Builders of coating and dispensing cells for furniture and appliance makers need a floor-standing six-axis robot arm. It carries a spray gun, a glue nozzle or a light gripper. They buy arms by yearly contract and swap them between cells, so foot and tool face must fit what they already own. Water-based overspray settles on everything, and operators wipe the arm down each shift, so nothing may hang outside it to collect paint or snag. No explosive atmosphere occurs. The control cabinet is bought separately.

The maker has CNC milling, turning, grinding, sheet-metal work, painting and assembly. It buys from foundries, forges, die casters, moulders, extruders, gear cutters, and drive and bearing suppliers.

| Need | Target or limit |
|---|---|
| Payload | 10 kg, centred up to 50 mm ahead of the tool face and 50 mm beside its axis |
| Reach, upright axis to centre of tool face | 1,500 mm |
| Turn about the upright axis | at least 300° |
| Speed | at least 140°/s on the first three axes, 300°/s on the other three |
| Mass, without cabinet | at most 170 kg |
| Floor fixing | four M16 on a 340 mm square; foot within 450 mm square, fittings may overhang |
| Tool face | ISO 9409-1-50-4-M6 |
| Cables and hoses outside, from foot to forearm | none |
| Dust and splashes | IP54, 5 to 40 °C |
| Supply | 200 V three-phase servo power, 24 V for brakes, 6 bar air in 6 mm hose, with an outlet on the forearm |
| Safety | ISO 10218-1; the first three axes stopped mechanically from full speed, with full load at full reach |
| Upkeep | first three axes regreased with the arm standing and closed |
| Volume | 400 a year |
| Price to the cell builder | at most €18,000 |

## Design

## What 10 kg at 1.5 m asks

Two links of 670 mm and 155 mm from the wrist's bend to the tool face give 1,495 mm from the shoulder. At full stretch the payload alone asks 10 × 9.81 × 1.545 = 152 N m of the shoulder. With the links' estimated masses it is about 536 N m. Mass far out is therefore what to fight; mass in the base loads no axis.

## Where links, motors and cables go

| Choice | Taken | Rejected, and why |
|---|---|---|
| Joints | links side by side, each but the forearm tube on its reducer's own bearing | Forks: the shoulder drive is 201 mm long, so the tines would stand wider than that, and one would close the mouth the motor comes out of |
| Cables | through the middle of axes 1 to 5 | Loops round the joints: a 31 mm bundle round the 238 mm first reducer takes 300 mm before it has room to wind |
| Motors 2 to 4 | frameless, with hollow shafts | A 110 mm servo beside the axis, at axis 1's 76.5 mm centres, needs a turret drum of at least 263 mm instead of 214 |
| Motors 1, 5, 6 | standard servos | Hollow motors: dearer, and here there is room beside the axis, or nothing to pass through |
| Arm's weight | carried by motor 2 | Balancing spring: more parts outside, and by estimate the motor holds without it |

The side steps are 180 mm one way, then 185 and 245 mm back. The forearm thus runs 5 mm from the upright axis's plane, and the tool 250 mm beside it.

## Six drives

| Axis | Holding need, N m | Rated / peak, N m | Motor, N m | Ratio | Reducer rating, N m |
|---|---|---|---|---|---|
| 1 | none | 325 / 900 | 3.2 | 120 | 490 |
| 2 | 536 | 575 / 1,400 | 4.8 | 141 | 600 |
| 3 | 196 | 214 / 530 | 2.4 | 105 | 245 |
| 4 | 51 | 56 / 137 | 1.0 | 80 | 63 |
| 5 | 25 | 33 / 73 | 0.64 | 81 | 33 |
| 6 | 5 | 11 / 33 | 0.32 | 50 | 21 |

Needs are estimates from link masses; with the wrist's side step rolled into the arm's plane, axes 2 and 3 need about 541 and 201 N m. Axis 2's rating is 4.8 × 141 × 0.85 = 575 N m. Axis 1 only accelerates: 900 N m on about 75 kg m² gives 12 rad/s², so full speed takes 0.25 s.

Axes 1 to 3 have cycloidal reducers; axes 4 to 6 have lighter strain wave ones. Axis 1 adds a 22:80 spur stage, which sets its servo beside the cable way. Axis 5 uses a toothed belt of 21:34 for the same reason. Every motor has a brake; the shoulder's holds 8 × 141 = 1,128 N m.

Six M12 screws hold the lower arm. At 77 N m each clamps with about 32 kN, and at a friction of 0.15 on a mean radius of 55.6 mm they carry 1,600 N m, above the 1,400 peak.

## The forearm that rolls

The forearm tube runs on its own two angular contact bearings, 61.5 mm apart on a fixed steel spindle, so its bending bypasses the strain wave reducer's own bearing. Two bearing systems on one axis would fight. A double disc-pack coupling, which floats 0.2 mm sideways, therefore brings the torque across.

## Stopping from full speed

The stretched, loaded arm, the motor's rotor and the weight's work over the stroke make about 336, 425 and 119 J on axes 1 to 3. Each of these axes has two polyurethane pads, good for 10 J/cm³ at 30 % squeeze. Pads of 36.4, 50.6 and 15.9 cm³ take 364, 506 and 159 J. They sit inside the joints, which keeps the skin smooth, and act 1° beyond the travel. On axis 1 the pads flank a sliding dog whose tooth meets a fixed one. This allows 340° of travel with a plain stop.

Axes 2 and 3 are held to 145°/s for the pads' sake. At 160 and 170°/s they would make 493 and 151 J, and with the wrist's side step rolled into the arm's plane only 1 to 2 % would be in hand. The weight's share, 112 and 35 J, stays; the rest falls by speed squared, from 381 and 116 J to 313 and 84 J.

The lower arm travels 100° forward and back. Its elbow, 670 mm out from a shoulder 445 mm high, would meet the floor at about 120° either way. Stop and pad reach 101 + 12 = 113°, 7° short of it.

## Shells and small parts at 400 a year

Several rooms are wider than their mouths: the lower arm is 108 mm wide inside, behind an 86 mm flange bore. That calls for sand cores and rules out pressure die casting. Patterns are also cheap at this volume. Castings carry 1.2° of draft, and 2.5 mm of stock in their bores.

| Pieces | Material | Process |
|---|---|---|
| Base | cast iron | sand-cast, milled |
| Turret, lower arm, forearm hub and tube, wrist body, elbow and wrist housings, three caps | aluminium A356, T6 | sand-cast, milled |
| Round covers on the links, hose fittings, collar, axis 4 driver, motor plates and housings, tail plates | aluminium 6061-T6 | turned |
| Gear case, belt plate, air port | aluminium 6061-T6 | milled |
| Pulleys | aluminium 6061-T6 | turned, grooves milled |
| Rotor shafts, spindle, quill | 42CrMo4 | turned; shafts and spindle hardened and ground |
| Centre gear, pinion | 16MnCr5 | hobbed, hardened, ground |
| Axis 1 stop block, dog | 42CrMo4 | milled |
| Axis 2 and 3 stop blocks | C45 | milled |
| Tool flange, cable sleeves, ring spacer | C45 | turned; spacer ground |
| Stop pads | TPU | milled from plate |
| Hose inserts | acetal | turned, drilled |
| Connector panel | S235 | laser-cut |
| Floor cover, cable brackets | DC01 | laser-cut; brackets bent |
| Gaskets | NBR | die-cut |
| Encoder board | FR4 | board maker |

The base is iron because its weight costs no torque, and iron is cheaper. Its foot is 400 mm square, which leaves 30 mm outside each anchor for a 50 mm washer seat.

Reducers, motors, brakes, encoders, bearings, coupling, belt, seals, connectors and fasteners are bought.

## Paint out, grease in

V-rings close the gaps of axes 1 and 3; lip seals close the others. The round covers on the links have O-rings; caps, floor cover and connector panel have gaskets. Grease pipes and plugs for axes 1 to 3 open at the skin.

## Harness, assembly, service

One harness runs from the rear panel through steel sleeves that shield it from the fast shafts. It is tied or clipped on both sides of each joint it passes, so it twists along free lengths and no twist reaches a plug. The air hose runs with it to the forearm.

Drives 2 to 4 are built on the bench. Then come base, turret, lower arm, elbow, forearm hub and spindle. The tube's root is warmed to 80 °C and slid over its bearings. Wrist, harness, last drive and covers follow.

## Check against the brief

- **Payload:** to be tested; by estimate the rated torques hold it, with only about 6 % in hand at shoulder and elbow and 9 % on axis 4. The links must be weighed before release; if they are heavier, these motors must grow.
- **Reach:** met, √(1,495² + 250²) = 1,516 mm.
- **Turn:** met, 340°.
- **Speed:** set to 170, 145, 145, 350, 350 and 550°/s. Motors 1 and 2 then turn at about 3,400 rpm and the wrist motors at up to about 4,700, above their rated speeds. To be tested.
- **Mass:** planned at 130 kg, but a link-by-link estimate reaches 149 kg. Both are under 170; to be weighed.
- **Floor fixing:** met; four 18 mm holes on a 340 mm square, foot 400 mm square.
- **Tool face:** met; holes, pin hole, 31.5 mm recess and 63 mm front follow the standard. The flange's own screws sit on an 86 mm rim, 7 mm behind the face: a plain disc that held them would be over 82 mm across.
- **No outside cables or hoses:** met for the arm's own lines, missed for a paint hose to the gun, which stays open until the buyer answers.
- **IP54:** to be tested. For 5 to 40 °C, the heat of the closed-in motors is still to be worked out.
- **Supply:** met; 200 V motors, 24 V brakes, and a 6 mm air hose to the forearm's port.
- **Stops and ISO 10218-1:** missed until the screws of the forearm's spindle and the stops of axis 2 are settled, as told below. The rest is to be tested; by estimate the pads take the energy once the drives are cut, and with the wrist's side step rolled into the arm's plane about 15 and 22 % is in hand on axes 2 and 3. Axis 1 has only 1 − 336/364 = 8 %: its inertia must be worked out from weighed links, and its speed lowered if need be.
- **Regreasing:** met; each of the three axes has a way in and a way out at the skin.
- **Volume:** suits sand patterns and CNC work.
- **Price:** not costed, so €18,000 isn't shown; parts and hours must be priced. Standard servos, the iron base, sand castings and no balancer serve it.

Trade-offs, some to be mended below:

- Motor 1 is changed from below, with the robot lifted. So that nobody reaches under a hanging robot, the first delivery brings a stand: a steel frame, bolted to the floor, that takes the foot on its four M16, 500 mm up, and leaves the floor cover free. It isn't drawn yet.
- Motor 2 comes out only with the arm propped and the harness drawn back.
- New stop pads need a link taken off.
- The stretched arm's hand comes to the floor before the elbow does: at about 105°, 4° into the pad's stroke, and with the wrist's side step rolled downward at about 95°, ahead of the stop. The pads can't finish a stop there, so the controller's limits must be set to keep the hand off the floor. If they fail, the floor takes the blow, so this is a miss too.
- The twelve M4 screws that hold the forearm's spindle are loaded to about their preload when a stop is hit. The joint may open there, so the stops count as missed.
- The belt's 30 N a span suits the 43 N pull at rated torque, but at peak the slack side goes loose. That must be mended, and tooth jump then tested.

Next steps, none yet in the model that follows. All hold up its release:

1. Work out larger or more spindle screws that keep the joint shut at a stop; reducer 4 may have to grow.
2. Add a prop that bolts lower arm to turret and holds twice the estimated 541 N m while motor 2 is out. Both castings need seats for it.
3. Ask the buyer: may the paint hose reach the gun from overhead? Inside, it needs wider hollow shafts.
4. Move axis 2's stops in, so that the pads' stroke ends before the hand's 95°. Travel then falls to just under 95 − 13 = 82° each way.
5. Work out a belt tension, and if need be a wider belt, that keeps the slack side tight at peak.
6. Draw the stand, and work out its strength.

design.py (build123d, millimetres) builds the pieces and their assembly, and ends with product, the parts list, where each made piece names the folder of its shop programs. Its other words: bodies: what moves as one, the first standing still; joins: how the copies of a body hold; joints: a tree, each at 0 in the pose drawn; couples: gears, screws, belts and cables; cables: drawn only; order: each copy with the way it comes from, and how far; show: about six seconds of the product at work; stands: false if it is held, hung or bolted down; mounted: what a wall, door or bench holds; yearly: how many are made in a year; spec: the ratings, loads, sizes and flows of such a product; drives: what moves each axis; tools: tool points with their payload; unit: two parts of one bought reducer or screw. Part 1 of 5:

FILE: design.py
"""Six-axis industrial robot arm: 10 kg payload, 1,500 mm reach, all drives and cables inside.

Each link is drawn with x along it and z along the axes 2, 3 and 5.
Each drive is drawn with z toward its output and z = 0 on the face that its reducer is bolted to.
"""

import functools
import math
from types import SimpleNamespace as Sizes

from build123d import *


# ---- Skeleton and pose
SHOULDER_Z = 445          # floor to axis 2
ARM_LENGTH = 670          # axis 2 to axis 3
FOREARM_LENGTH = 670      # axis 3 to axis 5
ARM_SIDE = -180           # the lower arm's middle plane, from axis 1
FOREARM_SIDE = 185        # axis 4, from the lower arm's middle plane
HAND_SIDE = 245           # axis 6, from axis 4
ARM_LEAN = 23
ELBOW_BEND = 91
TRAVEL = {1: (-170, 170), 2: (-100, 100), 3: (-80, 160), 4: (-180, 180), 5: (-130, 130), 6: (-360, 360)}
POSE = {1: 0, 2: -ARM_LEAN, 3: ELBOW_BEND, 4: 0, 5: 0, 6: 0}

# ---- Shop standards
DRAFT = 1.2               # degrees; the flanks of all castings lean by it
SLOPE = math.tan(math.radians(DRAFT))
STOCK = 2.5               # cast on where a bore or seat is machined
ROOT, SMALL_ROOT = 5, 3   # blends at the roots of cast flanges, bosses and pads
LEAD_IN = 0.5
SLIP = 0.04               # off the diameter of a pilot
WIDE_SLIP = 0.15          # off the large pilots of reducer 1 and of the square flanges
PRESS = 0.03              # on the diameter of a pressed dowel
PIN_ROOM = 0.1            # in the hole that takes a dowel beside a pilot, or a second pin: these only set the angle, and must go in at the same time
JOURNAL = 0.014           # on the diameter of a bearing's seat, k5
GAP = 1                   # between two links
SPIGOT = 4                # length of a link's pilot
GASKET, GASKET_GAP = 1, 0.8                         # between machined faces
SOFT_GASKET, SOFT_GAP = 2, 1.6                      # 50 Shore A, under sheet covers
CORD, GROOVE_WIDE, GROOVE_DEEP = 2, 2.65, 1.6       # O-rings, ISO 3601
DOWEL, DOWEL_LONG = 6, 12                           # ISO 2338
SMALL_DOWEL, SMALL_DOWEL_LONG = 4, 10
PINS, PIN_LONG = {"Large pin": 10, "Small pin": 8}, 30          # ISO 8735, hardened
# ISO 4762: pitch, head diameter, key, clearance hole
METRIC = {3: (0.5, 5.5, 2.5, 3.4), 4: (0.7, 7, 3, 4.5), 5: (0.8, 8.5, 4, 5.5), 6: (1.0, 10, 5, 6.6),
          8: (1.25, 13, 6, 9), 10: (1.5, 16, 8, 11), 12: (1.75, 18, 10, 13.5)}
TAP_DRILL = {3: 2.5, 4: 3.3, 5: 4.2, 6: 5, 8: 6.8, 10: 8.5, 12: 10.2}
# Washers, 300 HV, under the screws that carry load and bear on aluminium
WASHERS = {screw: Sizes(name=name, standard=standard, d=d, bore=bore, thick=thick) for screw, name, standard, d, bore, thick in (
    ("A2 output screw", "Hub washer", "ISO7089", 24, 13, 2.5), ("A3 output screw", "A3 output washer", "ISO7089", 16, 8.4, 1.6), ("A5 output screw", "A5 output washer", "ISO7089", 10, 5.3, 1),
    ("Elbow screw", "Elbow washer", "small washer ISO 7092", 18, 10.5, 1.6), ("Wrist screw", "Wrist washer", "small washer ISO 7092", 15, 8.4, 1.6),
    ("Driver screw", "Driver washer", "ISO7089", 12, 6.4, 1.6), ("Tube screw", "Tube washer", "ISO7089", 12, 6.4, 1.6),
    ("Belt plate screw", "Belt plate washer", "large washer ISO 7093", 15, 5.3, 1.2))}


# ---- Base
FOOT = Sizes(side=400, corner=14, under=7, top=30, pad=105, anchors=340, hole=18, seat=50, seat_z=28, dowel=10, dowel_at=(128, 176), eye=12, eyes=(352, 256))
DRUM = Sizes(r=176, top=264, wall=9, roof=11, edge=15, blend=8, seat=234, ring=122, groove=(202, 218), groove_deep=5, pilot_deep=14.5, mouth=190, ledge=150, ledge_high=10)
PANEL = Sizes(wide=232, y=182, top=220, edge=12, foot=36, window=(188, 128), z=124, corner=16, plate=(224, 160), screws=(208, 144), thick=4)
FLOOR_COVER = Sizes(d=362, seat=366, z=9, pcd=350, screws=16, thick=2, opening=334)
FITTING = Sizes(d=98, long=35, pcd=74, bore=48, insert=54, proud=8, edge=5, sunk=6, clamp_z=20, base_y=-176, base_z=173, arm_x=204, arm_z=-62,
                notch=4, notch_y=(18, 29), notch_floor=36, dimple_angle=-31, dimple_deep=6)
HOSE_HOLES = {12: [(0, 4)], 10: [(0, -14.5)], 8: [(side * x, y) for side in (-1, 1) for x, y in ((11.5, 15.5), (18.5, 3.5), (15.5, -9.5))]}

# ---- Turret
TURRET = Sizes(r=107, neck=102, flare=113, floor=14, boss=41, hole=46, front=-75, rear=138, wall=7, scallop=125, blend=10)
FIXTURE_LUG = Sizes(pcd=132, thick=12, screw=8, bore=176)           # four of these hold the casting down, and are then bored away so that motor 2 can pass

# ---- Lower arm
HUB = Sizes(r=121, front=-67, wall=7, floor=14, seal=220, seal_deep=10, skirt=202, hole=52)
HUB_SCREWS = [(x, side * y) for side in (-1, 1) for x, y in ((-32, 47), (0, 53), (32, 47))]
HUB_RECESS = Sizes(d=25, deep=16, cup=32, cup_deep=23, column=23, grease=(-55, 0), grease_deep=12)
# Outline of the hub and of the room in it: z, what the radius falls short there, the nose's reach, the flanks' angle
HUB_FRONT = [(-67, 20, 78, 36.5), (-65.5, 14.5, 84, 35.5), (-62, 9.3, 92, 34.5), (-57, 5.6, 101, 33.5), (-50, 3, 112, 31.5), (-40, 1.6, 126, 29.5),
             (-30, 1, 138, 28), (-20, 0.6, 147, 26.5), (-10, 0.3, 154, 25.5), (0, 0, 160, 24.5)]
HUB_REAR = [(0, 0, 160, 24.5), (15, 0.35, 161, 24.5), (30, 0.7, 150, 24.5), (45, 1.05, 124, 24.5), (58, 1.35, 83, 24.5), (68, 1.6, 38, 24.5), (77, 1.8, 6, 24.5)]
HUB_ROOM = [(-60, 22, 70, 36.5), (-56, 14.5, 86, 34.5), (-48, 9.5, 104, 32.5), (-34, 8, 128, 29.5), (-17, 7.5, 146, 26.5), (0, 7, 156, 25.5), (17, 7.5, 154, 25.5), (33, 8, 136, 25.5), (47, 11, 106, 25.5)]
ARM = Sizes(side=120, corner=40, wall=6, pad_x=468, pad_z=-76, cover_z=68)
PAD = Sizes(long=54, wide=24, holes=32, screw=6, deep=9)            # seats for hose clips

# ---- Barrels of the elbow and the wrist, their square feet, and the caps
BARREL = Sizes(r=90, wall=6, pcd=166)
ELBOW = Sizes(rear=-88, end=116, recess=160, foot=106, wide=146, deep=140, corner=12, flange=14, pitch=(114, 110), screw=10, pilot=100, bore=86, dowel=62, axis=3)
WRIST = Sizes(rear=-66, end=98, edge=13, recess=92, foot=114, wide=122, deep=118, corner=10, flange=12, pitch=(94, 92), screw=8, pilot=90, bore=78, dowel=53, axis=5)
CAPS = {"turret": Sizes(r=107, long=82, edge=22, wall=6, pcd=199), "elbow": Sizes(r=90, long=61, edge=27, wall=6, pcd=BARREL.pcd),
        "wrist": Sizes(r=92, long=83, edge=22, wall=6, pcd=BARREL.pcd)}
CAP = Sizes(boss=22, boss_long=22, notch=12, seat=14, spot=10, screw=5, thread=12)
DRAIN = Sizes(z=35, angle=105, screw=8, long=12, proud=3, boss=18, wall=10)

# ---- Forearm hub and tube
ROLL = Sizes(r=90, ring=166, ring_z=-62, shoulder=44, far=72, far_r=64, cone=(42, 82), nose=91, nose_r=61, wall=6, floor=12, hole=52, bulkhead=16, seat=71, recess=111)
MARK = Sizes(wide=38, long=27, high=63, slot=5, slot_long=16, slot_deep=1.5, notch_deep=8, flat=2, pad=(20, 4))      # zero marks
TUBE = Sizes(side=96, corner=34, wall=5, flare=119, blend=20, pads=(205, 461), pad_top=69, far_top=62, far_boss=22, boss=32, boss_at=(180, 55))
PORT = Sizes(x=462, long=82, wide=56, corner=7, seat=-52, thick=6, holes=(66, 40), boss=30, high=26, collar=(38, 5), bore=12, deep=14, thread=6, window=36, ring=40)
# The tube runs on a fixed spindle in two angular contact bearings, back to back, which take its bending. Heights from the reducer's seat
SPINDLE = Sizes(flange=7, bell=90, room=86, room_end=34, bell_end=39, wall_end=42, bore=52, tip=129, tip_bore=46, relief=(52, 4), seal=(90, 105, 6))
TUBE_BEARINGS = {"rear": Sizes(number=71813, size=(65, 85, 10), z=43, grams=130), "front": Sizes(number=71912, size=(60, 85, 13), z=103, grams=190)}
TUBE_BORE = Sizes(d=85, tight=0.04)           # P7: the outer rings have the turning load, and stay tight when the tube is 30 K warmer
# The spacer between the outer rings is ground `short` of the spindle's step, so that the pair has just no play when the nut is tight. The tube's grip then closes
# the outer raceways by 0.015, which preloads the pair with 1.5 kN, and with 250 N when it is 30 K warmer.
# A cone point bears on the front flank of its groove, and holds rings and spacer against the tube's shoulder
RING_SPACER = Sizes(d=84.8, bore=79, rib=(74, 16), groove=3, short=0.02, screw=(8, 20), point=2, offset=0.3)
SPINDLE_NUT = Sizes(thread=55, pitch=2, d=75, face=67, long=11, slot=(7, 3))          # KM 11, DIN 981
# The reducer's torque reaches the tube by a quill, a coupling with two disc packs, which floats 0.2 sideways and 0.9 endwise without backlash, and a driver
QUILL = Sizes(flange=82, thick=4, hub=(56, 9), shank=34, corner=3, end=30, bore=22, key=(8, 5, 22))
COUPLING = Sizes(d=69, bore=38, pilot=42, pilot_deep=3, flange=10, pack=3, pack_d=64, middle=12, hub=28, collar=(60, 18), slit=2, clamp=(6, 22, 8), bolts=(56, 4, 6))
DRIVER = Sizes(d=78, play=0.06, z=138, long=20, screw=6, screws=24, thread=17, spot=3.5, pin="Small pin", pin_deep=10)

# ---- Wrist body, collar and tool flange
HAND = Sizes(r=80, front=81, neck=55, wall=6, bore=96, far=82, floor=18, hole=22, rim=16, blend=2)
HAND_ROWS = [(44, 80, 0), (32, 78, -1.5), (18, 72, -6), (2, 64, -11), (-16, 56, -12), (-32, 46, -11), (-43, 33, -9), (-49, 16, -8)]     # x, radius, y of the middle
COLLAR = Sizes(d=148, skirt=-9, room=130, seal=135, end=41, step=100, top=47, pilot=50, edge=4, groove=(118, 123), groove_deep=1)
FLANGE = Sizes(d=86, rim=57, front=63, face=64, pcd=50, screw=6, recess=31.5, deep=6, pin=6, pin_deep=8, screws=74)      # front, recess and holes are those of ISO 9409-1-50-4-M6; its own screws sit on the rim behind the front
COVERS = {"small": Sizes(d=96, bore=74, pcd=85), "large": Sizes(d=124, bore=98, pcd=112)}
COVER = Sizes(thick=6, spigot=7, rim=15)

# ---- Reducers: diameters, then lengths from the seat, then bolt circles (diameter, count, screw)
REDUCERS = {
    1: Sizes(ratio=33, flange=238, pilot=191, output=150, recess=80, input=84, hollow=44, thick=13.5, back=36, out=31.5, case=(218, 8, 8), bolts=(124, 6, 10), stop=88),
    2: Sizes(ratio=141, flange=200, pilot=152, nose=144, output=132, recess=70, input=56, hollow=32, thick=22, back=24, nose_z=40, out=44, case=(168, 12, 8), bolts=(106, 6, 12), stop=84),
    3: Sizes(ratio=105, flange=145, pilot=118, nose=112, output=100, recess=62, input=56, hollow=32, thick=20, back=24, nose_z=34, out=38, case=(132, 12, 6), bolts=(80, 8, 8), stop=66),
    4: Sizes(ratio=80, flange=110, pilot=92, nose=89, output=85, recess=56, input=38, hollow=22, thick=8, back=14, nose_z=9, out=24, case=(102, 12, 4), bolts=(68, 8, 5)),
    5: Sizes(ratio=50, flange=90, pilot=72, nose=73, output=70, recess=40, input=30, hollow=21, thick=9, back=18, nose_z=12, out=25, case=(82, 8, 4), bolts=(54, 6, 5)),
    6: Sizes(ratio=50, flange=79, pilot=60, nose=62, output=46, recess=16, input=24, hollow=0, thick=10, back=6, nose_z=25, out=31, case=(71, 6, 4), bolts=(32, 6, 5)),
}
CASE_SUNK = {2: 10, 3: 10}          # the heads of these case screws lie under the path of the stop pads
A1_SEAL, A1_RACE = (150, 165, 10), (-12, -2)            # the lip seal in the top of reducer 1, and the output bearing under it
INPUT_TOP = {1: 15, 2: 10, 3: 10, 4: 5, 5: 12, 6: 10}
# Grease goes through reducers 1 to 3 from end to end: by pipes from outside (angle and height), and by ways through the output face
GREASE_PIPES = {1: [(202.5, -46)], 2: [(105, -12)], 3: [(255, -12), (15, -12)]}          # those of axes 2 and 3 lie between two case screws, and clear of the motor's tie screws
PIPE = Sizes(d=10, hole=10.2, thread=8, thread_long=8, long={1: 50, 2: 30, 3: 30})
GREASE_WAY = Sizes(at={1: (-62, 0), 2: HUB_RECESS.grease}, d=6, cross=4, ring=11, plug=10, plug_long=12, outlet_z=22)

# ---- Hard stops, one degree past the travel
OVERRUN = 1
# Each axis has two pads of polyurethane, 72 Shore D, pressed into seats in the moving link. They have room to bulge, and take 10 J/cm3 when squeezed by 30 %,
# which stops the stretched arm, its payload and the motor's rotor from full speed. `arc` is in degrees from tip to tip
STOP_PADS = {1: Sizes(r=81.5, arc=56, high=24, sunk=34), 2: Sizes(r=90, arc=40, high=43, sunk=23), 3: Sizes(r=68, arc=34, high=22, sunk=6)}
STOP_PAD = Sizes(wide=20, squeeze=0.1)
# Axis 1: the tooth of a steel block meets that of a dog, which slides in the turret's foot between the pads
TOOTH_BLOCK = Sizes(r=86.5, wide=16, foot=10, tooth=7.5, pins=14, screws=28, screw=5, sunk=5.5, pin="Small pin")
DOG = Sizes(half=22, play=0.3)
# Axes 2 and 3: the pads, with an abutment between them, meet a block on two pins and a case screw. The block of axis 2 lies within the reducer's flange, so that the hub's seal passes over it
ABUTMENTS = {2: Sizes(inner=163, outer=203, high=21, groove=15), 3: Sizes(inner=119, outer=153, high=17, groove=0)}
STOP_BLOCKS = {2: Sizes(inner=75, outer=98, high=36, foot=25, pin="Large pin"), 3: Sizes(inner=58, outer=77, high=17, foot=10, pin="Small pin")}          # `foot` lies under the screw's head
STOP_BLOCK = Sizes(middle=30, half=17, pins=10.5)           # three angles
# Block and pads of axis 2 reach into a groove in the hub's floor, which a cast ring backs. Its two lanes end `short` degrees before the pads' seats; the inner one is their room to bulge
STOP_GROOVE = Sizes(lanes=(90.5, 80), short=5, ring=(61, 118), flare=2)

# ---- Cable sleeves: outside, inside and flange
SLEEVES = {1: (40, 34, 52), 2: (30, 27, 58), 3: (30, 27, 58), 4: (20, 18, 32), 5: (19, 17, 28)}

# ---- Hollow-shaft motors of axes 2, 3 and 4
LARGE_SHAFT = dict(bore=32, end=42, seat=50, ring=40, bearing=(45, 68, 12), seal=(42, 55, 7), key=(6, 4, 16), spigot=80, plate=(7, 10, 5),
                   brake=(84, 22), encoder=10, stack=(76, 4, 12), pilot=64, head=6, lead=8, size="large", bush=(30, 34, 5))
SMALL_SHAFT = dict(bore=22, end=28, seat=33, ring=26, bearing=(30, 42, 7), seal=(28, 38, 5), key=(5, 3, 10), spigot=56, plate=(6, 5, 4),
                   brake=(62, 16), encoder=8, stack=(54, 4, 10), pilot=44, head=3, lead=6, size="small", bush=(20, 23, 5))
MOTORS = {2: Sizes(housing=140, stator=115, long=58, rotor=74, ties=(128, 5), **LARGE_SHAFT),
          3: Sizes(housing=116, stator=94, long=40, rotor=62, ties=(106, 4), **LARGE_SHAFT),
          4: Sizes(housing=90, stator=70, long=22, rotor=44, ties=(81, 4), **SMALL_SHAFT)}
PRELOAD = Sizes(gap=1.5, thick=0.4, squeeze=0.2)          # the spring behind each motor's rear bearing
SOCKET = Sizes(wide=12, long=18, high=15, ear=13, ear_thick=3)
ENCODER_SIDE = {2: -1, 3: -1, 4: 1}                       # each encoder's socket lies clear of the harness; that of axis 4 faces the hub's cover
STACK = Sizes(angle=90, brake_angle=30, spigot=2, recess=2.3, sunk=4.5)         # housing, brake, encoder and tail plate each centre the next
TAIL = Sizes(thick=8, rim=2)
RING_SCREW = Sizes(m=3, long=6)

# ---- Servo motors of axes 1, 5 and 6
SERVOS = {1: Sizes(side=110, long=138, flange=13, pcd=130, screw=8, pilot=95, shaft=16, reach=38, key=(5, 5, 20), seal=(16, 30, 7)),
          5: Sizes(side=60, long=110, flange=6, pcd=70, screw=5, pilot=50, shaft=11, reach=28, key=None),
          6: Sizes(side=40, long=95, flange=5, pcd=46, screw=4, pilot=30, shaft=8, reach=25, key=(2, 2, 10))}
SPUR = Sizes(module=1.5, pinion=22, gear=80, backlash=0.1, top=-39, wide=14, hub=28, hub_end=-66, bearing=(55, 72, 9), screws=(70, 4, 5), sunk=5.5)
GEAR_CASE = Sizes(d=246, lip=3, chamber=193, floor=-56, bottom=-78, lobe=118, corner=12, seal=(40, 52, 7), pinion_hole=42, sunk=18, bracket=(-38, 0),
                  end_play=0.5, ring=98, large_ring=196, earth=(-62, 30))
BELT = Sizes(pitch=4.5, teeth=48, small=21, large=34, centres=45.2, wide=6, thick=1.1, cord=0.38, front=-26.5, rear=-33, hub_end=-43, flange=1.5)
# The S4.5M profile: width on the pitch line, radius of the flanks, height, and the rounds at the tooth's tip and root
BELT_TOOTH = Sizes(wide=2.93, flank=2.93, high=1.71, tip=0.6, root=0.45)
PULLEY_GROOVE = Sizes(wide=3.1, flank=3, high=1.83, tip=0.8, root=0.5)
PULLEY_NOSE = Sizes(bevel=0.9, d=(22.5, 15), z=-21)           # leads the small pulley into the belt
BELT_PLATE = Sizes(z=-47, thick=6, back=-42, wide=93, reach=80, hole=28, slot=6, slack=3.5, draw=2, window=14, window_at=(0, -24), bracket=(0, 27))
COLUMN = Sizes(front=[(46, 39), (46, -39)], rear=[(-22, 39), (-22, -39)], d=14, spot=20, screw=5, thread=15)       # cast in the wrist housing, under the belt plate
JACK = Sizes(x=-45.5, head=11.2, key=3, long=16, bevel=2)           # a countersunk screw in a fifth column: its cone drives the plate out by 0.8 a turn
SIGHT = Sizes(x=26.5, y=-82, thread=20, pitch=1.5, long=10, key=10, boss=30)          # a plugged port in the barrel, facing the middle of the belt's free span
A6_PLATE = Sizes(d=120, thick=10, spigot=8, pcd=108, seal=7)

# ---- Wiring
BRACKETS = {"large": Sizes(screw=4, reach=20, leg=30, wide=20, bundle=36), "small": Sizes(screw=4, reach=16, leg=20, wide=20, bundle=20),
            "short": Sizes(screw=4, reach=9, leg=13, wide=20, bundle=18)}
BRACKET_HOLES = [(0, 5), (0, -5)]
SHEET, BEND_RADIUS = 1.5, 1.5
# The harness is held on both sides of each joint, and on the moving side ahead of the next branch, so that no twist reaches a plug.
# There it has brackets on a lug in the turret, on the tail plate of motor 4 and on a pad in the wrist body, and cushioned clips on posts in the two tubes
TURRET_LUG = Sizes(at=(38, 77), sunk=16, wide=20, thick=16, spot=24)
HUB_ANCHOR = (0, -26)
HAND_PAD = Sizes(x=-32, high=30, size=(26, 22))
CLIPS = {"large": Sizes(bundle=22, reach=18.5), "small": Sizes(bundle=16, reach=15.5)}          # DIN 3016
CLIP = Sizes(wide=12, band=2.5, tab=1.6, screw=5, thread=11, post=14)
POSTS = {"fitting": Sizes(y=-13, z=28), "cover": Sizes(y=18.5, z=-36), "port": Sizes(y=-10.5, z=28.5)}          # each faces the opening that it is reached by
SIGNAL = Sizes(at=(-75, 47), thread=25, body=36, long=62, nut=31)                      # circular connector M23
POWER = Sizes(at=(36, 38), base=(113, 43), flange=4, high=29, holes=(103, 32), cut=(82, 35), behind=8)      # bulkhead housing 16B of EN 175301-801
BOARD = Sizes(size=(124, 64), holes=(114, 54), thick=1.6, at=(-26, -24), post=8)
BATTERY = Sizes(size=(56, 32, 17), holes=68, at=(54, -22))
AIR = Sizes(at=(-39, 42), thread=14, long=16, flats=17)
EARTH = Sizes(at=(82, -20), screw=5, lug=1)


# ---------------------------------------------------------------- sketches and features that recur

def polar(r, angle):
    return r * math.cos(math.radians(angle)), r * math.sin(math.radians(angle))


def ring(pcd, count, start=0):
    return [polar(pcd / 2, start + 360 * k / count) for k in range(count)]


def grid(x, y):
    return [(a * x / 2, b * y / 2) for a, b in ((1, 1), (-1, 1), (-1, -1), (1, -1))]


def mirrored(points):
    return [(x, -y) for x, y in points]


def level(z):
    return Plane.XY.offset(z)


def below(z):
    """The plane at z, facing down, with x as it was."""
    return Plane((0, 0, z), x_dir=(1, 0, 0), z_dir=(0, 0, -1))


def across(x, way=1):
    """The plane square to a link at x, facing along it or back; its own x is the link's y."""
    return Plane((x, 0, 0), x_dir=(0, 1, 0), z_dir=(way, 0, 0))


def side_on(y, way, x=0, z=0):
    return Plane((x, y, z), x_dir=(1, 0, 0), z_dir=(0, way, 0))


def contour(points):
    """A closed outline as (x, y, radius of the arc that ends there). A corner's third number is a chamfer, or if negative a round."""
    out = []
    for before, point, after in zip(points[-1:] + points[:-1], points, points[1:] + points[:1]):
        corner = Vector(*point[:2])
        if len(point) == 2:
            out.append((corner.X, corner.Y, 0))
            continue
        a, b = (Vector(*before[:2]) - corner).normalized(), (Vector(*after[:2]) - corner).normalized()
        size = abs(point[2])
        back = size if point[2] > 0 else size / math.tan(math.radians(a.get_angle(b)) / 2)
        start, end = corner + a * back, corner + b * back
        out += [(start.X, start.Y, 0), (end.X, end.Y, 0 if point[2] > 0 else math.copysign(size, b.cross(a).Z))]
    return out


def outline(points, plane=Plane.XY):
    path = contour(points)
    with BuildSketch(plane) as sketch:
        with BuildLine():
            for (x0, y0, _), (x1, y1, radius) in zip(path[-1:] + path[:-1], path):
                if radius:
                    RadiusArc((x0, y0), (x1, y1), -radius)
                elif math.hypot(x1 - x0, y1 - y0) > 1e-6:
                    Line((x0, y0), (x1, y1))
        make_face()
    return sketch.sketch


def turn(points, plane=Plane.XY, mode=Mode.ADD):
    """Revolves a half section of (radius, height) about the plane's normal."""
    half = Plane(plane.origin, x_dir=plane.x_dir, z_dir=-plane.y_dir)
    revolve(outline(points, half), Axis(plane.origin, plane.z_dir), mode=mode)


def sleeve(outer, inner, z0, z1, edge=0):
    """The half section of a plain ring."""
    corner = (edge,) if edge else ()
    return [(inner / 2, z0), (outer / 2, z0, *corner), (outer / 2, z1, *corner), (inner / 2, z1)]


def drafted(wide, deep, corner, plane):
    """A rounded rectangle that is widest on the parting, its x axis."""
    x, y = wide / 2, deep / 2
    return outline([(x, 0), (x - y * SLOPE, y, -corner), (y * SLOPE - x, y, -corner), (-x, 0), (y * SLOPE - x, -y, -corner), (x - y * SLOPE, -y, -corner)], plane)


def holes(plane, points, section):
    with BuildPart() as tool:
        turn(section)
    with Locations(*[plane * Pos(*point) for point in points]):
        add(tool.part, mode=Mode.SUBTRACT)


def point_of(d):
    return d / 2 / math.tan(math.radians(59))


def drilled(plane, points, d, deep):
    holes(plane, points, [(0, 0), (d / 2, 0), (d / 2, -deep), (0, -deep - point_of(d))])


def tapped(plane, points, m, deep):
    core, end = TAP_DRILL[m], deep + 3 * METRIC[m][0]
    holes(plane, points, [(0, 0), (m / 2, 0), (m / 2, -deep), (core / 2, -deep), (core / 2, -end), (0, -end - point_of(core))])


def bored(plane, points, d, deep, above=0):
    holes(plane, points, sleeve(d, 0, -deep, above))


def cleared(plane, points, m, through, sunk=0):
    """Clearance holes, with counterbores if the heads are sunk."""
    bored(plane, points, METRIC[m][3], through)
    if sunk:
        bored(plane, points, counterbore(m), sunk)


def counterbore(m):
    return math.ceil(METRIC[m][1] + 0.5)


def blend(part, radius, where):
    """Rounds the edges whose middles meet the test."""
    fillet([edge for edge in part.edges() if where(edge, edge @ 0.5)], radius)


def dowelled(plane, points, dowel=DOWEL, deep=DOWEL_LONG / 2, tight=PRESS):
    """A reamed blind hole that grips one end of a dowel."""
    d = dowel - tight
    holes(plane, points, [(0, 0), (d / 2, 0), (d / 2, -deep), (d / 2 - 0.1, -deep), (d / 2 - 0.1, -deep - 1), (0, -deep - 1 - point_of(d - 0.2))])


def recess(plane, d, deep):
    """A bore with its lead-in."""
    turn([(0, 1), (d / 2 + LEAD_IN, 1), (d / 2 + LEAD_IN, 0), (d / 2, -LEAD_IN), (d / 2, -deep), (0, -deep)], plane, Mode.SUBTRACT)


def spigot(plane, d, hole, slip=SLIP):
    turn([(hole / 2, -1), ((d - slip) / 2, -1), ((d - slip) / 2, SPIGOT, LEAD_IN), (hole / 2, SPIGOT)], plane)


def boss(plane, d, high, spread=2):
    turn([(0, -high), (d / 2 + spread, -high), (d / 2, 0), (0, 0)], plane)


def groove(r, z):
    """The corners of an O-ring groove in a diameter, from its lower flank at z."""
    return [(r, z), (r - GROOVE_DEEP, z), (r - GROOVE_DEEP, z + GROOVE_WIDE), (r, z + GROOVE_WIDE)]


def face_groove(bore):
    """The inside and outside diameter of a groove in a face, for an O-ring of this bore."""
    return bore, bore + 2 * GROOVE_WIDE


def moved(plane, x, y=0):
    return Plane(plane.from_local_coords((x, y, 0)), x_dir=plane.x_dir, z_dir=plane.z_dir)


def turned(plane, angle):
    return Plane(plane.origin, x_dir=plane.from_local_coords((*polar(1, angle), 0)) - plane.origin, z_dir=plane.z_dir)


def radial(plane, r, angle, z):
    """The plane that touches a cylinder about the plane's normal, facing out; its own x lies along the cylinder."""
    return Plane(plane.from_local_coords((*polar(r, angle), z)), x_dir=plane.z_dir, z_dir=turned(plane, angle).x_dir)


def arc_slot(plane, r, wide, half):
    """A slot along an arc that reaches `half` degrees to each side of the plane's x."""
    with BuildSketch(plane) as sketch:
        SlotArc(Edge.make_three_point_arc(*[polar(r, side * half) for side in (-1, 0, 1)]), wide)
    return sketch.sketch


def sector(plane, inner, outer, half):
    """A piece of a ring that reaches `half` degrees to each side of the plane's x."""
    with BuildSketch(plane) as sketch:
        with BuildLine():
            for r in (inner, outer):
                ThreePointArc(*[polar(r, side * half) for side in (-1, 0, 1)])
            for side in (-1, 1):
                Line(polar(inner, side * half), polar(outer, side * half))
        make_face()
    return sketch.sketch


def upright(x, way=1):
    """The plane square to a link at x, whose own x is the link's z."""
    return Plane((x, 0, 0), x_dir=(0, 0, 1), z_dir=(way, 0, 0))


def bolt_ring(circle, start=0):
    return ring(circle[0], circle[1], start)


def teeth(module, count, backlash):
    """An involute spur gear of 20 degrees, with a tooth on +x."""
    pitch = module * count / 2
    base, tip, root = pitch * math.cos(math.radians(20)), pitch + module, pitch - 1.25 * module
    involute = lambda r: math.tan(a := math.acos(min(base / r, 1))) - a
    half = lambda r: math.degrees((math.pi * module / 2 - backlash) / 2 / pitch + involute(pitch) - involute(r))
    start = max(base, root)
    flank = [(r, half(r)) for r in (start, 0.6 * start + 0.4 * tip, tip)]
    tooth = [Edge.make_three_point_arc(*[polar(r, side * a) for r, a in flank]) for side in (-1, 1)]
    gap = [(start, half(start)), (root, half(start)), (root, 360 / count - half(start)), (start, 360 / count - half(start))]
    for line in ([(tip, -half(tip)), (tip, half(tip))], gap if start > root else gap[1:3]):
        tooth += [Edge.make_line(polar(*a), polar(*b)) for a, b in zip(line, line[1:])]
    return Face(Wire([edge.rotate(Axis.Z, 360 * k / count) for k in range(count) for edge in tooth]))


# ---------------------------------------------------------------- faces that links and drives share

BARRELS = {"elbow": ELBOW, "wrist": WRIST}
CASE_START = {1: 22.5, 2: STOP_BLOCK.middle, 3: STOP_BLOCK.middle, 4: 15, 5: 22.5, 6: 0}
CASE_SCREWS = {axis: bolt_ring(s.case, CASE_START[axis]) for axis, s in REDUCERS.items()}
OUTPUT_SCREWS = {axis: HUB_SCREWS if axis == 2 else bolt_ring(s.bolts, 180 / s.bolts[1]) for axis, s in REDUCERS.items()}
OUTPUT_DOWEL = {axis: [(s.bolts[0] / 2, 0)] for axis, s in REDUCERS.items()}
CAP_SCREWS = {name: ring(s.pcd, 4, 45) for name, s in CAPS.items()}
COVER_SCREWS = {name: ring(s.pcd, 4, 45) for name, s in COVERS.items()}
FITTING_SCREWS = ring(FITTING.pcd, 4, 45)
PAD_HOLES = [(-PAD.holes / 2, 0), (PAD.holes / 2, 0)]
PANEL_SCREWS = grid(*PANEL.screws) + [(a * PANEL.screws[0] / 2, b * PANEL.screws[1] / 2) for a, b in ((1, 0), (0, 1), (-1, 0), (0, -1))]
FLOOR_SCREWS = ring(FLOOR_COVER.pcd, FLOOR_COVER.screws, 180 / FLOOR_COVER.screws)
FOOT_DOWELS = [(side * FOOT.dowel_at[0], side * FOOT.dowel_at[1]) for side in (1, -1)]


def stop_run(sweep):
    """The middle and half the angle between a link's pads, given the angles between which the stop block's middle sweeps past it."""
    return (min(sweep) + max(sweep)) / 2, (max(sweep) - min(sweep)) / 2 + OVERRUN + STOP_BLOCK.half


STOP_RUNS = {1: (0, DOG.half), 2: stop_run([90 - STOP_BLOCK.middle - q for q in TRAVEL[2]]), 3: stop_run([q - STOP_BLOCK.middle for q in TRAVEL[3]])}
PAD_ANGLES = {axis: [middle + side * (half + STOP_PADS[axis].arc / 2) for side in (-1, 1)] for axis, (middle, half) in STOP_RUNS.items()}
PAD_HALF = {axis: s.arc / 2 - math.degrees(math.asin(STOP_PAD.wide / 2 / s.r)) for axis, s in STOP_PADS.items()}          # to the middles of its round ends
STOP_SLOT_END = {axis: PAD_ANGLES[axis][1] + PAD_HALF[axis] - middle for axis, (middle, half) in STOP_RUNS.items()}
STOP_LANES = {2: [(r, STOP_SLOT_END[2] - STOP_GROOVE.short) for r in STOP_GROOVE.lanes], 3: [(STOP_PADS[3].r, STOP_SLOT_END[3] - PAD_HALF[3])]}          # radius and half angle
TOOTH_HALF = (180 - TRAVEL[1][1] - OVERRUN) / 2

BASE_FITTING = side_on(FITTING.base_y, -1, z=FITTING.base_z)
BASE_PANEL = Plane((0, PANEL.y, PANEL.z), x_dir=(-1, 0, 0), z_dir=(0, 1, 0))
DRUM_TOP_R = DRUM.r - (DRUM.top - FOOT.top) * SLOPE

TURRET_FOOT = below(DRUM.seat + REDUCERS[1].out - SHOULDER_Z)
TURRET_FRONT, TURRET_REAR, TURRET_AXIS = side_on(TURRET.front, -1), side_on(TURRET.rear, 1), side_on(0, 1)
TURRET_OUTLET = radial(Plane.XY, TURRET.neck, 180, TURRET_FOOT.origin.Z + GREASE_WAY.outlet_z)
TURRET_ANCHOR = moved(TURRET_REAR.offset(-TURRET_LUG.sunk), *TURRET_LUG.at)
OUTLET_DEEP = TURRET.neck + GREASE_WAY.at[1][0] + GREASE_WAY.d / 2

HUB_END = TURRET.front - ARM_SIDE - GAP
HUB_FACE = level(HUB_END + GAP - REDUCERS[2].out)
ARM_END = ARM_LENGTH - ELBOW.foot
ARM_FITTING = moved(below(FITTING.arm_z), FITTING.arm_x)
ARM_COVER = moved(level(ARM.cover_z), ARM.pad_x)
ARM_PAD = Plane((ARM.pad_x, 0, ARM.pad_z), x_dir=(0, 1, 0), z_dir=(0, 0, -1))

BARREL_SEAT = {name: level(s.end + GAP - REDUCERS[s.axis].out) for name, s in BARRELS.items()}
WRIST_DRAIN = Plane((*polar(BARREL.r, DRAIN.angle), DRAIN.z), x_dir=(0, 0, 1), z_dir=(*polar(1, DRAIN.angle), 0))
ELBOW_MARK = Plane((0, BARREL.r + MARK.pad[1], ELBOW.end - MARK.pad[0] / 2), x_dir=(0, 0, 1), z_dir=(0, 1, 0))
COLUMN_FACE = below(BARREL_SEAT["wrist"].origin.Z + BELT_PLATE.z)
PLATE_COLUMNS = COLUMN.front + COLUMN.rear
COLUMNS = PLATE_COLUMNS + [(JACK.x, 0)]
WRIST_SIGHT = side_on(SIGHT.y, -1, SIGHT.x, BARREL_SEAT["wrist"].origin.Z + (BELT.front + BELT.rear) / 2)

ROLL_FACE = below(ELBOW.end + GAP - FOREARM_SIDE)
TUBE_ROOT, TUBE_END = ROLL.nose + GAP, FOREARM_LENGTH - WRIST.foot
ROLL_SEAT = across(ROLL.seat)
TUBE_BORE_END = ROLL.seat + DRIVER.z + DRIVER.long + 2
SPACER_ENDS = TUBE_BEARINGS["rear"].z + TUBE_BEARINGS["rear"].size[2], TUBE_BEARINGS["front"].z
NUT_Z = TUBE_BEARINGS["front"].z + TUBE_BEARINGS["front"].size[2]
TUBE_SHOULDER = across(ROLL.seat + NUT_Z, -1)
TUBE_PADS = [Plane((x, -TUBE.pad_top, 0), x_dir=(0, 0, 1), z_dir=(0, -1, 0)) for x in TUBE.pads]
TUBE_BOSS = side_on(TUBE.boss_at[1], 1, x=TUBE.boss_at[0])
TUBE_FAR_PAD = Plane((ROLL.seat + DRIVER.z + DRIVER.long / 2, 0, TUBE.far_top), x_dir=(0, 1, 0), z_dir=(0, 0, 1))
TUBE_FAR_BOSS = moved(level(TUBE.far_top), ROLL.seat + sum(SPACER_ENDS) / 2 + RING_SPACER.offset)
TUBE_SCREWS = ring(DRIVER.screws, 2)
TUBE_MARK = moved(below(-MARK.high), TUBE_ROOT + MARK.long / 2)
TUBE_PORT = moved(below(PORT.seat), PORT.x)

HAND_FACE = below(WRIST.end + GAP - HAND_SIDE)
HAND_ANCHOR = turned(moved(level(HAND_FACE.origin.Z + HAND_PAD.high), HAND_PAD.x), 180)
HAND_MARK = Plane((HAND.front - 19, 0, -HAND.r - 10), x_dir=(1, 0, 0), z_dir=(0, 0, -1))
COLLAR_FLAT = Plane((0, MARK.flat - COLLAR.d / 2, COLLAR.skirt), x_dir=(0, 0, 1), z_dir=(0, -1, 0))

POST_FACE = {name: Plane((x, POSTS[name].y, POSTS[name].z), x_dir=(1, 0, 0), z_dir=(0, 0, way)) for name, x, way in (("fitting", FITTING.arm_x, -1), ("cover", ARM.pad_x, 1), ("port", PORT.x, -1))}


def mark_from(plane, start, angle=0, deep=MARK.notch_deep):
    """A zero mark that runs outward from a radius of the plane, and its depth."""
    return moved(turned(plane, angle), start + MARK.slot_long / 2), deep


ZERO_MARKS = {1: (mark_from(level(DRUM.top), TURRET.flare + 3, 180, MARK.slot_deep), mark_from(TURRET_FOOT, TURRET.flare - 3, 180)),
              2: (mark_from(TURRET_FRONT, TURRET.r - 3, 180), mark_from(level(HUB_END), HUB.r - 6, 270)),
              3: (mark_from(ELBOW_MARK, -3, deep=3), mark_from(below(ROLL.ring_z), ROLL.r - 2, 270)),
              4: (mark_from(across(ROLL.nose), ROLL.nose_r - 2, 90), mark_from(across(TUBE_ROOT, -1), ROLL.nose_r - 4, 270)),
              5: (mark_from(level(WRIST.end), HAND.neck, 180, MARK.slot_deep), mark_from(HAND_FACE, HAND.neck - 6, 180)),
              6: (mark_from(across(HAND.front), HAND.r + 2, 270, 3), mark_from(COLLAR_FLAT, -3, deep=MARK.slot_deep))}
TUBE_SLOT = mark_from(TUBE_MARK, 0, 180, MARK.slot_deep)


def pipe_planes(axis, seat, r):
    """Where an axis's grease pipes pass the radius r, given the plane of its reducer's seat."""
    return [radial(seat, r, angle, z) for angle, z in GREASE_PIPES[axis]]


PIPE_MOUTH = {1: GEAR_CASE.d / 2, 2: REDUCERS[2].pilot / 2, 3: REDUCERS[3].pilot / 2}
# The holes for the pipes, as planes outside the link and depths
PIPE_HOLES = {1: (pipe_planes(1, level(DRUM.seat), DRUM.r), 2 * DRUM.wall), 2: (pipe_planes(2, TURRET_FRONT, TURRET.r), TURRET.r - PIPE_MOUTH[2] + 1),
              3: (pipe_planes(3, BARREL_SEAT["elbow"], BARREL.r), BARREL.r - PIPE_MOUTH[3] + 1)}


# ---------------------------------------------------------------- the links as cast: each is a skin less a room

@functools.cache
def base_skin():
    with BuildPart() as skin:
        with BuildSketch(level(FOOT.under)):
            RectangleRounded(FOOT.side, FOOT.side, FOOT.corner)
        extrude(amount=FOOT.top - FOOT.under, taper=DRAFT)
        with BuildSketch(below(FOOT.under)):
            with Locations(*grid(FOOT.side - FOOT.pad, FOOT.side - FOOT.pad)):
                RectangleRounded(FOOT.pad, FOOT.pad, FOOT.corner)
        extrude(amount=FOOT.under, taper=DRAFT)
        skirt = DRUM.r + 2 * DRUM.blend
        turn([(0, FOOT.top - 2), (skirt, FOOT.top - 2), (skirt, FOOT.top), (DRUM.r, FOOT.top, -DRUM.blend), (DRUM_TOP_R, DRUM.top, -DRUM.edge), (0, DRUM.top)])
        with BuildPart() as box:            # the connector panel's box
            with BuildSketch(level(FOOT.top)):
                with Locations((0, PANEL.y / 2 + 3)):
                    RectangleRounded(PANEL.wide + 12, PANEL.y + 6, PANEL.edge + 5)
            extrude(amount=PANEL.top - FOOT.top, taper=DRAFT)
            fillet(box.edges().group_by(Axis.Z)[-1], PANEL.edge)
        turn([(0, -20), (FITTING.d / 2 + 7, -20), (FITTING.d / 2 + 0.5, -3), (FITTING.d / 2 + 0.5, 0), (0, 0)], BASE_FITTING)
    return skin.part


@functools.cache
def base_room():
    bore, ceiling, ring_z, ledge = REDUCERS[1].pilot / 2 - STOCK, DRUM.top - DRUM.roof, DRUM.seat - STOCK, DRUM.top - DRUM.ledge_high
    with BuildPart() as room:
        turn([(0, 0), (FLOOR_COVER.opening / 2, 0), (DRUM.r - DRUM.wall, FOOT.top), (DRUM_TOP_R - DRUM.wall, ceiling, -10), (DRUM.ring + 3, ceiling, -6),
              (DRUM.ring, ring_z), (bore, ring_z), (bore, ledge), (DRUM.ledge / 2, ledge), (DRUM.ledge / 2, DRUM.top), (0, DRUM.top)])
        with BuildSketch(BASE_PANEL.offset(8)):
            RectangleRounded(*PANEL.window, PANEL.corner)
        extrude(amount=-80)
        turn([(0, -22), (FITTING.d / 2 - 2, -22), (FITTING.d / 2 + 6, -10), (0, -10)], BASE_FITTING, Mode.SUBTRACT)
    return room.part


@functools.cache
def turret_skin():
    foot = TURRET_FOOT.origin.Z
    with BuildPart() as skin:
        turn(sleeve(2 * TURRET.r, 0, TURRET.front - 40, TURRET.rear), TURRET_AXIS)
        turn([(0, foot), (TURRET.flare, foot), (TURRET.flare, foot + 4), (TURRET.neck, foot + 7, -TURRET.blend), (TURRET.neck, 0), (0, 0)])
        blend(skin, TURRET.blend, lambda edge, at: edge.geom_type not in (GeomType.LINE, GeomType.CIRCLE))
        turn([(0, 0), (TURRET.scallop, 0), (TURRET.scallop, 50), (0, 50)], TURRET_FRONT, Mode.SUBTRACT)      # the hub swings in this scallop
    return skin.part


def cap_bosses(plane, name, long):
    """The four screw bosses that stand in from the wall behind a cap's joint face."""
    holes(plane, CAP_SCREWS[name], [(0, 1), (CAP.boss / 2, 1), (CAP.boss / 2 - 1.5, -long, -6), (0, -long)])


@functools.cache
def turret_room():
    foot, inner, s = TURRET_FOOT.origin.Z, TURRET.r - TURRET.wall, REDUCERS[2]
    bolts = REDUCERS[1].bolts[0] / 2
    with BuildPart() as room:
        turn([(0, TURRET.front), (inner, TURRET.front), (inner, TURRET.rear), (0, TURRET.rear)], TURRET_AXIS)
        turn([(0, foot), (TURRET.hole / 2, foot), (TURRET.hole / 2, foot + TURRET.floor, -3), (bolts - 19, foot + TURRET.floor, -4), (bolts - 13, foot + TURRET.boss, -4),
              (TURRET.neck - TURRET.wall, foot + TURRET.boss, -5), (TURRET.neck - TURRET.wall, -20), (0, -20)])
        turn([(s.pilot / 2 - STOCK, 30), (TURRET.scallop + TURRET.wall, 30), (TURRET.scallop + TURRET.wall, -TURRET.wall - 1, -6), (inner + 4, -TURRET.wall - 1), (inner + 1, -s.back),
              (s.pilot / 2 - STOCK, -s.back)], TURRET_FRONT, Mode.SUBTRACT)
        cap_bosses(TURRET_REAR, "turret", CAP.boss_long)
        with BuildSketch(TURRET_REAR):
            with PolarLocations((FIXTURE_LUG.pcd + CAPS["turret"].pcd) / 4, 4, 45):
                SlotCenterToCenter((CAPS["turret"].pcd - FIXTURE_LUG.pcd) / 2, CAP.boss + 2)
        extrude(amount=-FIXTURE_LUG.thick, mode=Mode.SUBTRACT)
        with BuildSketch(turned(TURRET_ANCHOR.offset(STOCK), math.degrees(math.atan2(TURRET_LUG.at[1], TURRET_LUG.at[0])))):          # the harness's lug
            with Locations((TURRET_LUG.wide / 2, 0)):
                SlotCenterToCenter(TURRET_LUG.wide, TURRET_LUG.wide)
        extrude(amount=-TURRET_LUG.thick - STOCK, mode=Mode.SUBTRACT)
    return room.part


def teardrop(z, short, nose, flank):
    """The hub's outline at z: a circle whose flanks run out to a smaller one further along the arm."""
    r = HUB.r - short
    small = r - nose * math.sin(math.radians(flank))
    x, y = polar(1, 90 - flank)
    with BuildSketch(level(z)) as sketch:
        with BuildLine():
            ThreePointArc((r * x, r * y), (-r, 0), (r * x, -r * y))
            Line((r * x, -r * y), (nose + small * x, -small * y))
            ThreePointArc((nose + small * x, -small * y), (nose + small, 0), (nose + small * x, small * y))
            Line((nose + small * x, small * y), (r * x, r * y))
        make_face()
    return sketch.sketch


def clip_pad(plane, high):
    """An oblong pad whose face lies on the plane."""
    with BuildSketch(plane.offset(-high)) as sketch:
        SlotOverall(PAD.long + 4 * high * SLOPE, PAD.wide + 4 * high * SLOPE)
    extrude(sketch.sketch, high, taper=2 * DRAFT)


def square_flange(s, plane, wide, deep):
    """The flange at a tube's far end. The plane is its face, with x along the parting; its back has draft."""
    back = s.flange + 1.5
    with BuildPart() as flange:
        extrude(drafted(wide, deep, s.corner, plane), -2 * back)
        side = Plane(plane.origin, x_dir=plane.y_dir, z_dir=plane.x_dir)
        extrude(outline([(deep, 0), (deep, deep / 2 * SLOPE - back), (0, -back - deep / 2 * SLOPE), (-deep, deep / 2 * SLOPE - back), (-deep, 0)], side), wide, both=True, mode=Mode.INTERSECT)
    add(flange.part)


def clip_post(name, wall):
    """It stands on the wall that lies so far from the tube's axis."""
    high = wall - abs(POSTS[name].z)
    holes(POST_FACE[name], [(0, 0)], [(0, 0), (CLIP.post / 2, 0), (CLIP.post / 2 + 2, -high), (0, -high)])


@functools.cache
def arm_skin():
    z, short = HUB_REAR[-1][:2]
    with BuildPart() as skin:
        loft([teardrop(*row) for row in HUB_FRONT])
        loft([teardrop(*row) for row in HUB_REAR])
        turn([(0, z), (HUB.r - short - 0.3, z), (HUB.r - short - 0.9, HUB_END), (0, HUB_END)])
        extrude(drafted(ARM.side, ARM.side, ARM.corner, across(0)), ARM_END - 4)
        square_flange(ELBOW, across(ARM_END), ELBOW.wide, ELBOW.deep)
        fillet(skin.edges(Select.NEW), ROOT)
        boss(ARM_FITTING, FITTING.d + 1, 34)
        boss(ARM_COVER, COVERS["small"].d + 1, 38)
        fillet(skin.edges(Select.NEW), ROOT)
        clip_pad(ARM_PAD, 28)
        fillet(skin.edges(Select.NEW), ROOT)
    return skin.part


@functools.cache
def arm_room():
    inner, face = ARM.side - 2 * ARM.wall, HUB_FACE.origin.Z
    with BuildPart() as room:
        loft([teardrop(*row) for row in HUB_ROOM])
        extrude(drafted(inner, inner, ARM.corner - ARM.wall, across(100)), ARM_END - ELBOW.flange - 102)
        turn(sleeve(ELBOW.bore, 0, ARM_END - 30, ARM_END), across(0))
        turn(sleeve(HUB.hole, 0, 30, face + STOCK + SPIGOT))
        # The ring behind the stop's groove
        (near, far), back = STOP_GROOVE.ring, face - ABUTMENTS[2].groove - HUB.floor
        turn([(near - STOP_GROOVE.flare, face), (near, back, -SMALL_ROOT), (far, back), (far + STOP_GROOVE.flare, face)], mode=Mode.SUBTRACT)
        # The cups round the hub's recesses, and the columns that its screws and the grease pass through
        for wide, long in ((HUB_RECESS.cup, HUB_RECESS.cup_deep), (HUB_RECESS.column, face - HUB.front)):
            with BuildSketch(level(HUB.front)):
                for side in (HUB_SCREWS[:3], HUB_SCREWS[3:]):
                    SlotArc(Edge.make_three_point_arc(*side), wide)
                with Locations(HUB_RECESS.grease):
                    Circle(wide / 2)
            extrude(amount=long, mode=Mode.SUBTRACT)
        turn([(0, -18), (FITTING.d / 2 - 4, -18), (FITTING.d / 2, 0), (0, 0)], ARM_FITTING, Mode.SUBTRACT)
        turn([(0, -COVER.rim - 2), (COVERS["small"].d / 2 - 1, -COVER.rim - 2), (COVERS["small"].d / 2 + 2, 0), (0, 0)], ARM_COVER, Mode.SUBTRACT)
        turn(sleeve(COVERS["small"].bore - 2 * STOCK, 0, -30, 0), ARM_COVER)
        for name in ("fitting", "cover"):
            clip_post(name, ARM.side / 2)
    return room.part


@functools.cache
def barrel_skin(name):
    s = BARRELS[name]
    with BuildPart() as skin:
        turn([(0, s.rear), (BARREL.r, s.rear), (BARREL.r, s.end, -WRIST.edge) if name == "wrist" else (BARREL.r, s.end), (0, s.end)])
        extrude(drafted(s.deep, s.wide, s.corner, upright(-s.foot)), s.foot - 20)
        blend(skin, ROOT, lambda edge, at: abs(math.hypot(at.X, at.Y) - BARREL.r) < 0.01 and at.X < 0 and s.rear + 1 < at.Z < s.deep / 2 + 1)
        if name == "elbow":         # the zero mark's pad
            with BuildSketch(ELBOW_MARK.offset(-2 * MARK.pad[1])):
                RectangleRounded(MARK.pad[0], MARK.wide, 3)
            extrude(amount=2 * MARK.pad[1], taper=DRAFT)
    return skin.part

@functools.cache
def barrel_room(name):
    s, inner = BARRELS[name], BARREL.r - BARREL.wall
    reducer, seat = REDUCERS[s.axis], BARREL_SEAT[name].origin.Z
    bore, mouth, back = reducer.pilot / 2 - STOCK, s.recess / 2 - STOCK, seat - reducer.back
    behind = [(BARREL.r, back)] if name == "elbow" else [(BARREL.r, s.end - 34), (inner + 1, s.end - 34), (inner - 2, s.end - 9, -7), (s.recess / 2 + 10, s.end - 9, -6), (s.recess / 2 + 7, back, -4)]
    with BuildPart() as room:
        turn(sleeve(2 * inner, 0, s.rear, s.end))
        extrude(drafted(s.deep - 18, s.wide - 18, 44 if name == "elbow" else 38, upright(s.flange - s.foot)), s.foot - s.flange - 30)
        turn(sleeve(s.pilot - 2 * STOCK, 0, -s.foot, 20 - s.foot), across(0))
        turn([(bore, back), (bore, seat + STOCK), (mouth, seat + STOCK), (mouth, s.end + 1), (BARREL.r, s.end + 1), *behind], mode=Mode.SUBTRACT)
        cap_bosses(below(s.rear), name, CAP.boss_long)
        if name == "wrist":
            holes(WRIST_DRAIN, [(0, 0)], [(0, 0), (DRAIN.boss / 2 + 3, 0), (DRAIN.boss / 2 - 1, -DRAIN.wall), (0, -DRAIN.wall)])
            holes(WRIST_SIGHT, [(0, 0)], [(0, BARREL.wall), (SIGHT.boss / 2 + 2, BARREL.wall), (SIGHT.boss / 2, -SIGHT.long), (0, -SIGHT.long)])
            for points, root in ((COLUMN.front, s.end - BARREL.wall), (COLUMN.rear + [(JACK.x, 0)], seat)):
                long = root - COLUMN_FACE.origin.Z
                holes(COLUMN_FACE, points, [(0, STOCK), (COLUMN.d / 2, STOCK), (COLUMN.d / 2 + 1.5, -long), (0, -long)])
    return room.part


@functools.cache
def roll_skin():
    x, r = ROLL.cone
    with BuildPart() as skin:
        turn([(0, 10), (r, 10), (r, x, -40), (ROLL.nose_r, ROLL.nose), (0, ROLL.nose)], across(0))
        turn(sleeve(4 * r, 0, ROLL.ring_z + 2, ROLL.far - 2), mode=Mode.INTERSECT)
        turn([(0, ROLL.ring_z), (ROLL.r, ROLL.ring_z), (ROLL.r, ROLL.shoulder, -50), (ROLL.far_r, ROLL.far), (0, ROLL.far)])
    return skin.part


@functools.cache
def roll_room():
    inner, floor, seat = ROLL.r - ROLL.wall, ROLL_FACE.origin.Z + ROLL.floor + 1.5, ROLL_SEAT.origin.X
    opening = COVERS["large"].bore / 2 - STOCK
    with BuildPart() as room:
        turn([(0, ROLL.ring_z), (ROLL.hole / 2, ROLL.ring_z), (ROLL.hole / 2, floor, -4), (inner, floor, -5), (inner, ROLL.shoulder - 3, -30),
              (ROLL.far_r + 6, ROLL.far - COVER.rim), (opening, ROLL.far - COVER.rim), (opening, ROLL.far), (0, ROLL.far)])
        turn(sleeve(4 * inner, 0, seat - ROLL.bulkhead, 2 * inner), across(0), Mode.SUBTRACT)
        turn([(0, 30), (REDUCERS[4].pilot / 2 - STOCK, 30), (REDUCERS[4].pilot / 2 - STOCK, seat + STOCK), (ROLL.recess / 2 - STOCK, seat + STOCK),
              (ROLL.recess / 2 - STOCK, ROLL.nose), (0, ROLL.nose)], across(0))
    return room.part


@functools.cache
def tube_skin():
    with BuildPart() as skin:
        extrude(drafted(TUBE.side, TUBE.side, TUBE.corner, upright(TUBE_ROOT)), TUBE_END - 4 - TUBE_ROOT)
        turn([(0, TUBE_ROOT), (ROLL.nose_r - 0.5, TUBE_ROOT), (TUBE.side / 2 - 2, TUBE.flare), (0, TUBE.flare)], across(0))
        fillet([edge for edge in skin.edges(Select.NEW) if edge.center().X > TUBE_ROOT + 0.5], TUBE.blend)
        square_flange(WRIST, upright(TUBE_END), WRIST.deep, WRIST.wide)
        fillet(skin.edges(Select.NEW), ROOT)
        for plane in TUBE_PADS:
            clip_pad(plane, 30)
            fillet(skin.edges(Select.NEW), ROOT)
        boss(TUBE_BOSS, TUBE.boss, 16)
        fillet(skin.edges(Select.NEW), SMALL_ROOT)
        clip_pad(TUBE_FAR_PAD, 24)
        boss(TUBE_FAR_BOSS, TUBE.far_boss, 18)
        x, y = MARK.long / 2, MARK.wide / 2
        extrude(outline([(-x, -y), (x - y * SLOPE, -y, -4), (x, 0), (x - y * SLOPE, y, -4), (-x, y)], TUBE_MARK), 24, dir=(0, 0, 1))
        extrude(drafted(PORT.long + 4, PORT.wide + 2, PORT.corner, TUBE_PORT), -14)
        fillet(skin.edges(Select.NEW), SMALL_ROOT)
    return skin.part


@functools.cache
def tube_room():
    inner, start = TUBE.side - 2 * TUBE.wall, TUBE_BORE_END
    with BuildPart() as room:
        extrude(drafted(inner, inner, TUBE.corner - TUBE.wall, upright(start)), TUBE_END - WRIST.flange - start)
        turn(sleeve(TUBE_BORE.d - 2 * STOCK, 0, TUBE_ROOT, TUBE_SHOULDER.origin.X - STOCK), across(0))
        turn(sleeve(DRIVER.d - 2 * STOCK, 0, TUBE_ROOT, start + 5), across(0))
        turn(sleeve(WRIST.bore, 0, TUBE_END - 20, TUBE_END), across(0))
        with BuildSketch(TUBE_PORT):            # metal for the port's screws
            RectangleRounded(PORT.long, PORT.wide - 2, PORT.corner)
        extrude(amount=-15, mode=Mode.SUBTRACT)
        clip_post("port", TUBE.side / 2)
    return room.part


def hand_section(x, r, y):
    with BuildSketch(across(x)) as sketch:
        with Locations((y, 0)):
            Circle(r)
    return sketch.sketch


@functools.cache
def hand_skin():
    root = HAND_FACE.origin.Z
    with BuildPart() as skin:
        loft([hand_section(*row) for row in HAND_ROWS])
        turn(sleeve(2 * HAND.r, 0, HAND_ROWS[0][0], HAND.front), across(0))
        turn([(0, root), (HAND.neck + root * SLOPE, root), (HAND.neck, 0), (COVERS["small"].d / 2 + 0.5, HAND.far), (0, HAND.far)])
        fillet(skin.edges(Select.NEW), HAND.blend)
        with BuildSketch(HAND_MARK.offset(-22)):
            RectangleRounded(37, MARK.wide, 4)
        extrude(amount=22, taper=DRAFT)
    return skin.part


@functools.cache
def hand_room():
    floor, inner, rim = HAND_FACE.origin.Z + HAND.floor + 1.5, HAND.r - HAND.wall, HAND.front - HAND.rim
    bore, neck, opening = HAND.bore / 2 - STOCK, HAND.neck - HAND.wall, COVERS["small"].bore / 2 - STOCK
    with BuildPart() as room:
        loft([hand_section(x + HAND.wall * (1 - r / HAND.r), r - HAND.wall - 1, y) for x, r, y in HAND_ROWS])
        turn([(0, HAND_ROWS[0][0]), (inner - 1, HAND_ROWS[0][0]), (inner - 1, rim, -6), (bore, rim), (bore, HAND.front), (0, HAND.front)], across(0))
        turn([(0, floor), (neck + floor * SLOPE, floor, -5), (neck, 0), (neck - 5.5, HAND.far - COVER.rim, -4), (opening, HAND.far - COVER.rim), (opening, HAND.far), (0, HAND.far)])
        with BuildSketch(HAND_ANCHOR):          # the harness's pad runs into the wall
            with Locations((HAND_PAD.size[0] / 2 - 6, 0)):
                RectangleRounded(*HAND_PAD.size, 5)
        extrude(amount=-HAND_PAD.high, mode=Mode.SUBTRACT)
    return room.part


@functools.cache
def cap_skin(name):
    s = CAPS[name]
    with BuildPart() as skin:
        turn([(0, 0), (s.r, 0), (s.r - s.long * SLOPE, s.long, -s.edge), (0, s.long)])
        with BuildSketch(level(CAP.seat + 2)):          # a notch over each screw
            with PolarLocations(s.pcd / 2 + 10, 4, 45):
                SlotCenterToCenter(20, CAP.notch)
        extrude(amount=s.long, taper=-DRAFT, mode=Mode.SUBTRACT)
    return skin.part


@functools.cache
def cap_room(name):
    s = CAPS[name]
    inner, high = s.r - s.wall, s.long - s.wall
    with BuildPart() as room:
        turn([(0, 0), (inner, 0), (inner - 1.5 * high * SLOPE, high, s.wall - s.edge), (0, high)])
        holes(Plane.XY, CAP_SCREWS[name], [(0, 0), (CAP.boss / 2, 0), (CAP.boss / 2 + 1.5 * high * SLOPE, high), (0, high)])
    return room.part


# ---------------------------------------------------------------- castings; those of aluminium are solution treated and aged to T6

def fitting_seat(plane):
    bored(plane, [(0, 0)], FITTING.bore, 30)
    tapped(plane, FITTING_SCREWS, 5, 12)


def cover_seat(plane, name):
    recess(plane, COVERS[name].bore, COVER.rim + 3)
    tapped(plane, COVER_SCREWS[name], 4, 10)


def zero_mark(plane, deep):
    with BuildSketch(plane) as slot:
        SlotOverall(MARK.slot_long, MARK.slot)
    extrude(slot.sketch, -deep, mode=Mode.SUBTRACT)


def pipe_holes(axis):
    planes, deep = PIPE_HOLES[axis]
    for plane in planes:
        bored(plane, [(0, 0)], PIPE.hole, deep)


CASE_THREAD = {1: 16, 2: 21, 3: 17, 4: 12, 5: 13}           # the depth of the case screws' threads in each link
TURRET_THREAD = 25


def make_base():
    s = REDUCERS[1]
    with BuildPart() as base:
        add(base_skin())
        add(base_room(), mode=Mode.SUBTRACT)
        bored(level(DRUM.top), [(0, 0)], DRUM.mouth, DRUM.top - DRUM.seat)           # the stop's teeth turn in this mouth
        zero_mark(*ZERO_MARKS[1][0])
        pipe_holes(1)
        # Reducer seat, and the groove of the V-ring
        recess(below(DRUM.seat), s.pilot, DRUM.pilot_deep)
        turn(sleeve(2 * DRUM.ring + 4, 0, DRUM.seat - 5, DRUM.seat), mode=Mode.SUBTRACT)
        tapped(below(DRUM.seat), CASE_SCREWS[1], s.case[2], CASE_THREAD[1])
        turn(sleeve(DRUM.groove[1], DRUM.groove[0], DRUM.top - DRUM.groove_deep, DRUM.top), mode=Mode.SUBTRACT)
        # Foot: four anchors M16; two dowels and the threads for four lifting eyes
        bored(level(FOOT.top), grid(FOOT.anchors, FOOT.anchors), FOOT.hole, FOOT.top)
        bored(level(FOOT.top), grid(FOOT.anchors, FOOT.anchors), FOOT.seat, FOOT.top - FOOT.seat_z)
        bored(level(FOOT.top), FOOT_DOWELS, FOOT.dowel, FOOT.top)
        bored(level(FOOT.top), grid(*FOOT.eyes), FOOT.eye, FOOT.top)
        turn(sleeve(FLOOR_COVER.seat, 0, 0, FLOOR_COVER.z), mode=Mode.SUBTRACT)
        tapped(below(FLOOR_COVER.z), FLOOR_SCREWS, 4, 9)
        # Connector panel and hose fitting
        with BuildSketch(BASE_PANEL):
            with Locations((0, PANEL.foot - PANEL.z)):
                Rectangle(2 * PANEL.wide, PANEL.top, align=(Align.CENTER, Align.MIN))
        extrude(amount=12, mode=Mode.SUBTRACT)
        tapped(BASE_PANEL, PANEL_SCREWS, 5, 10)
        fitting_seat(BASE_FITTING)
    return base.part
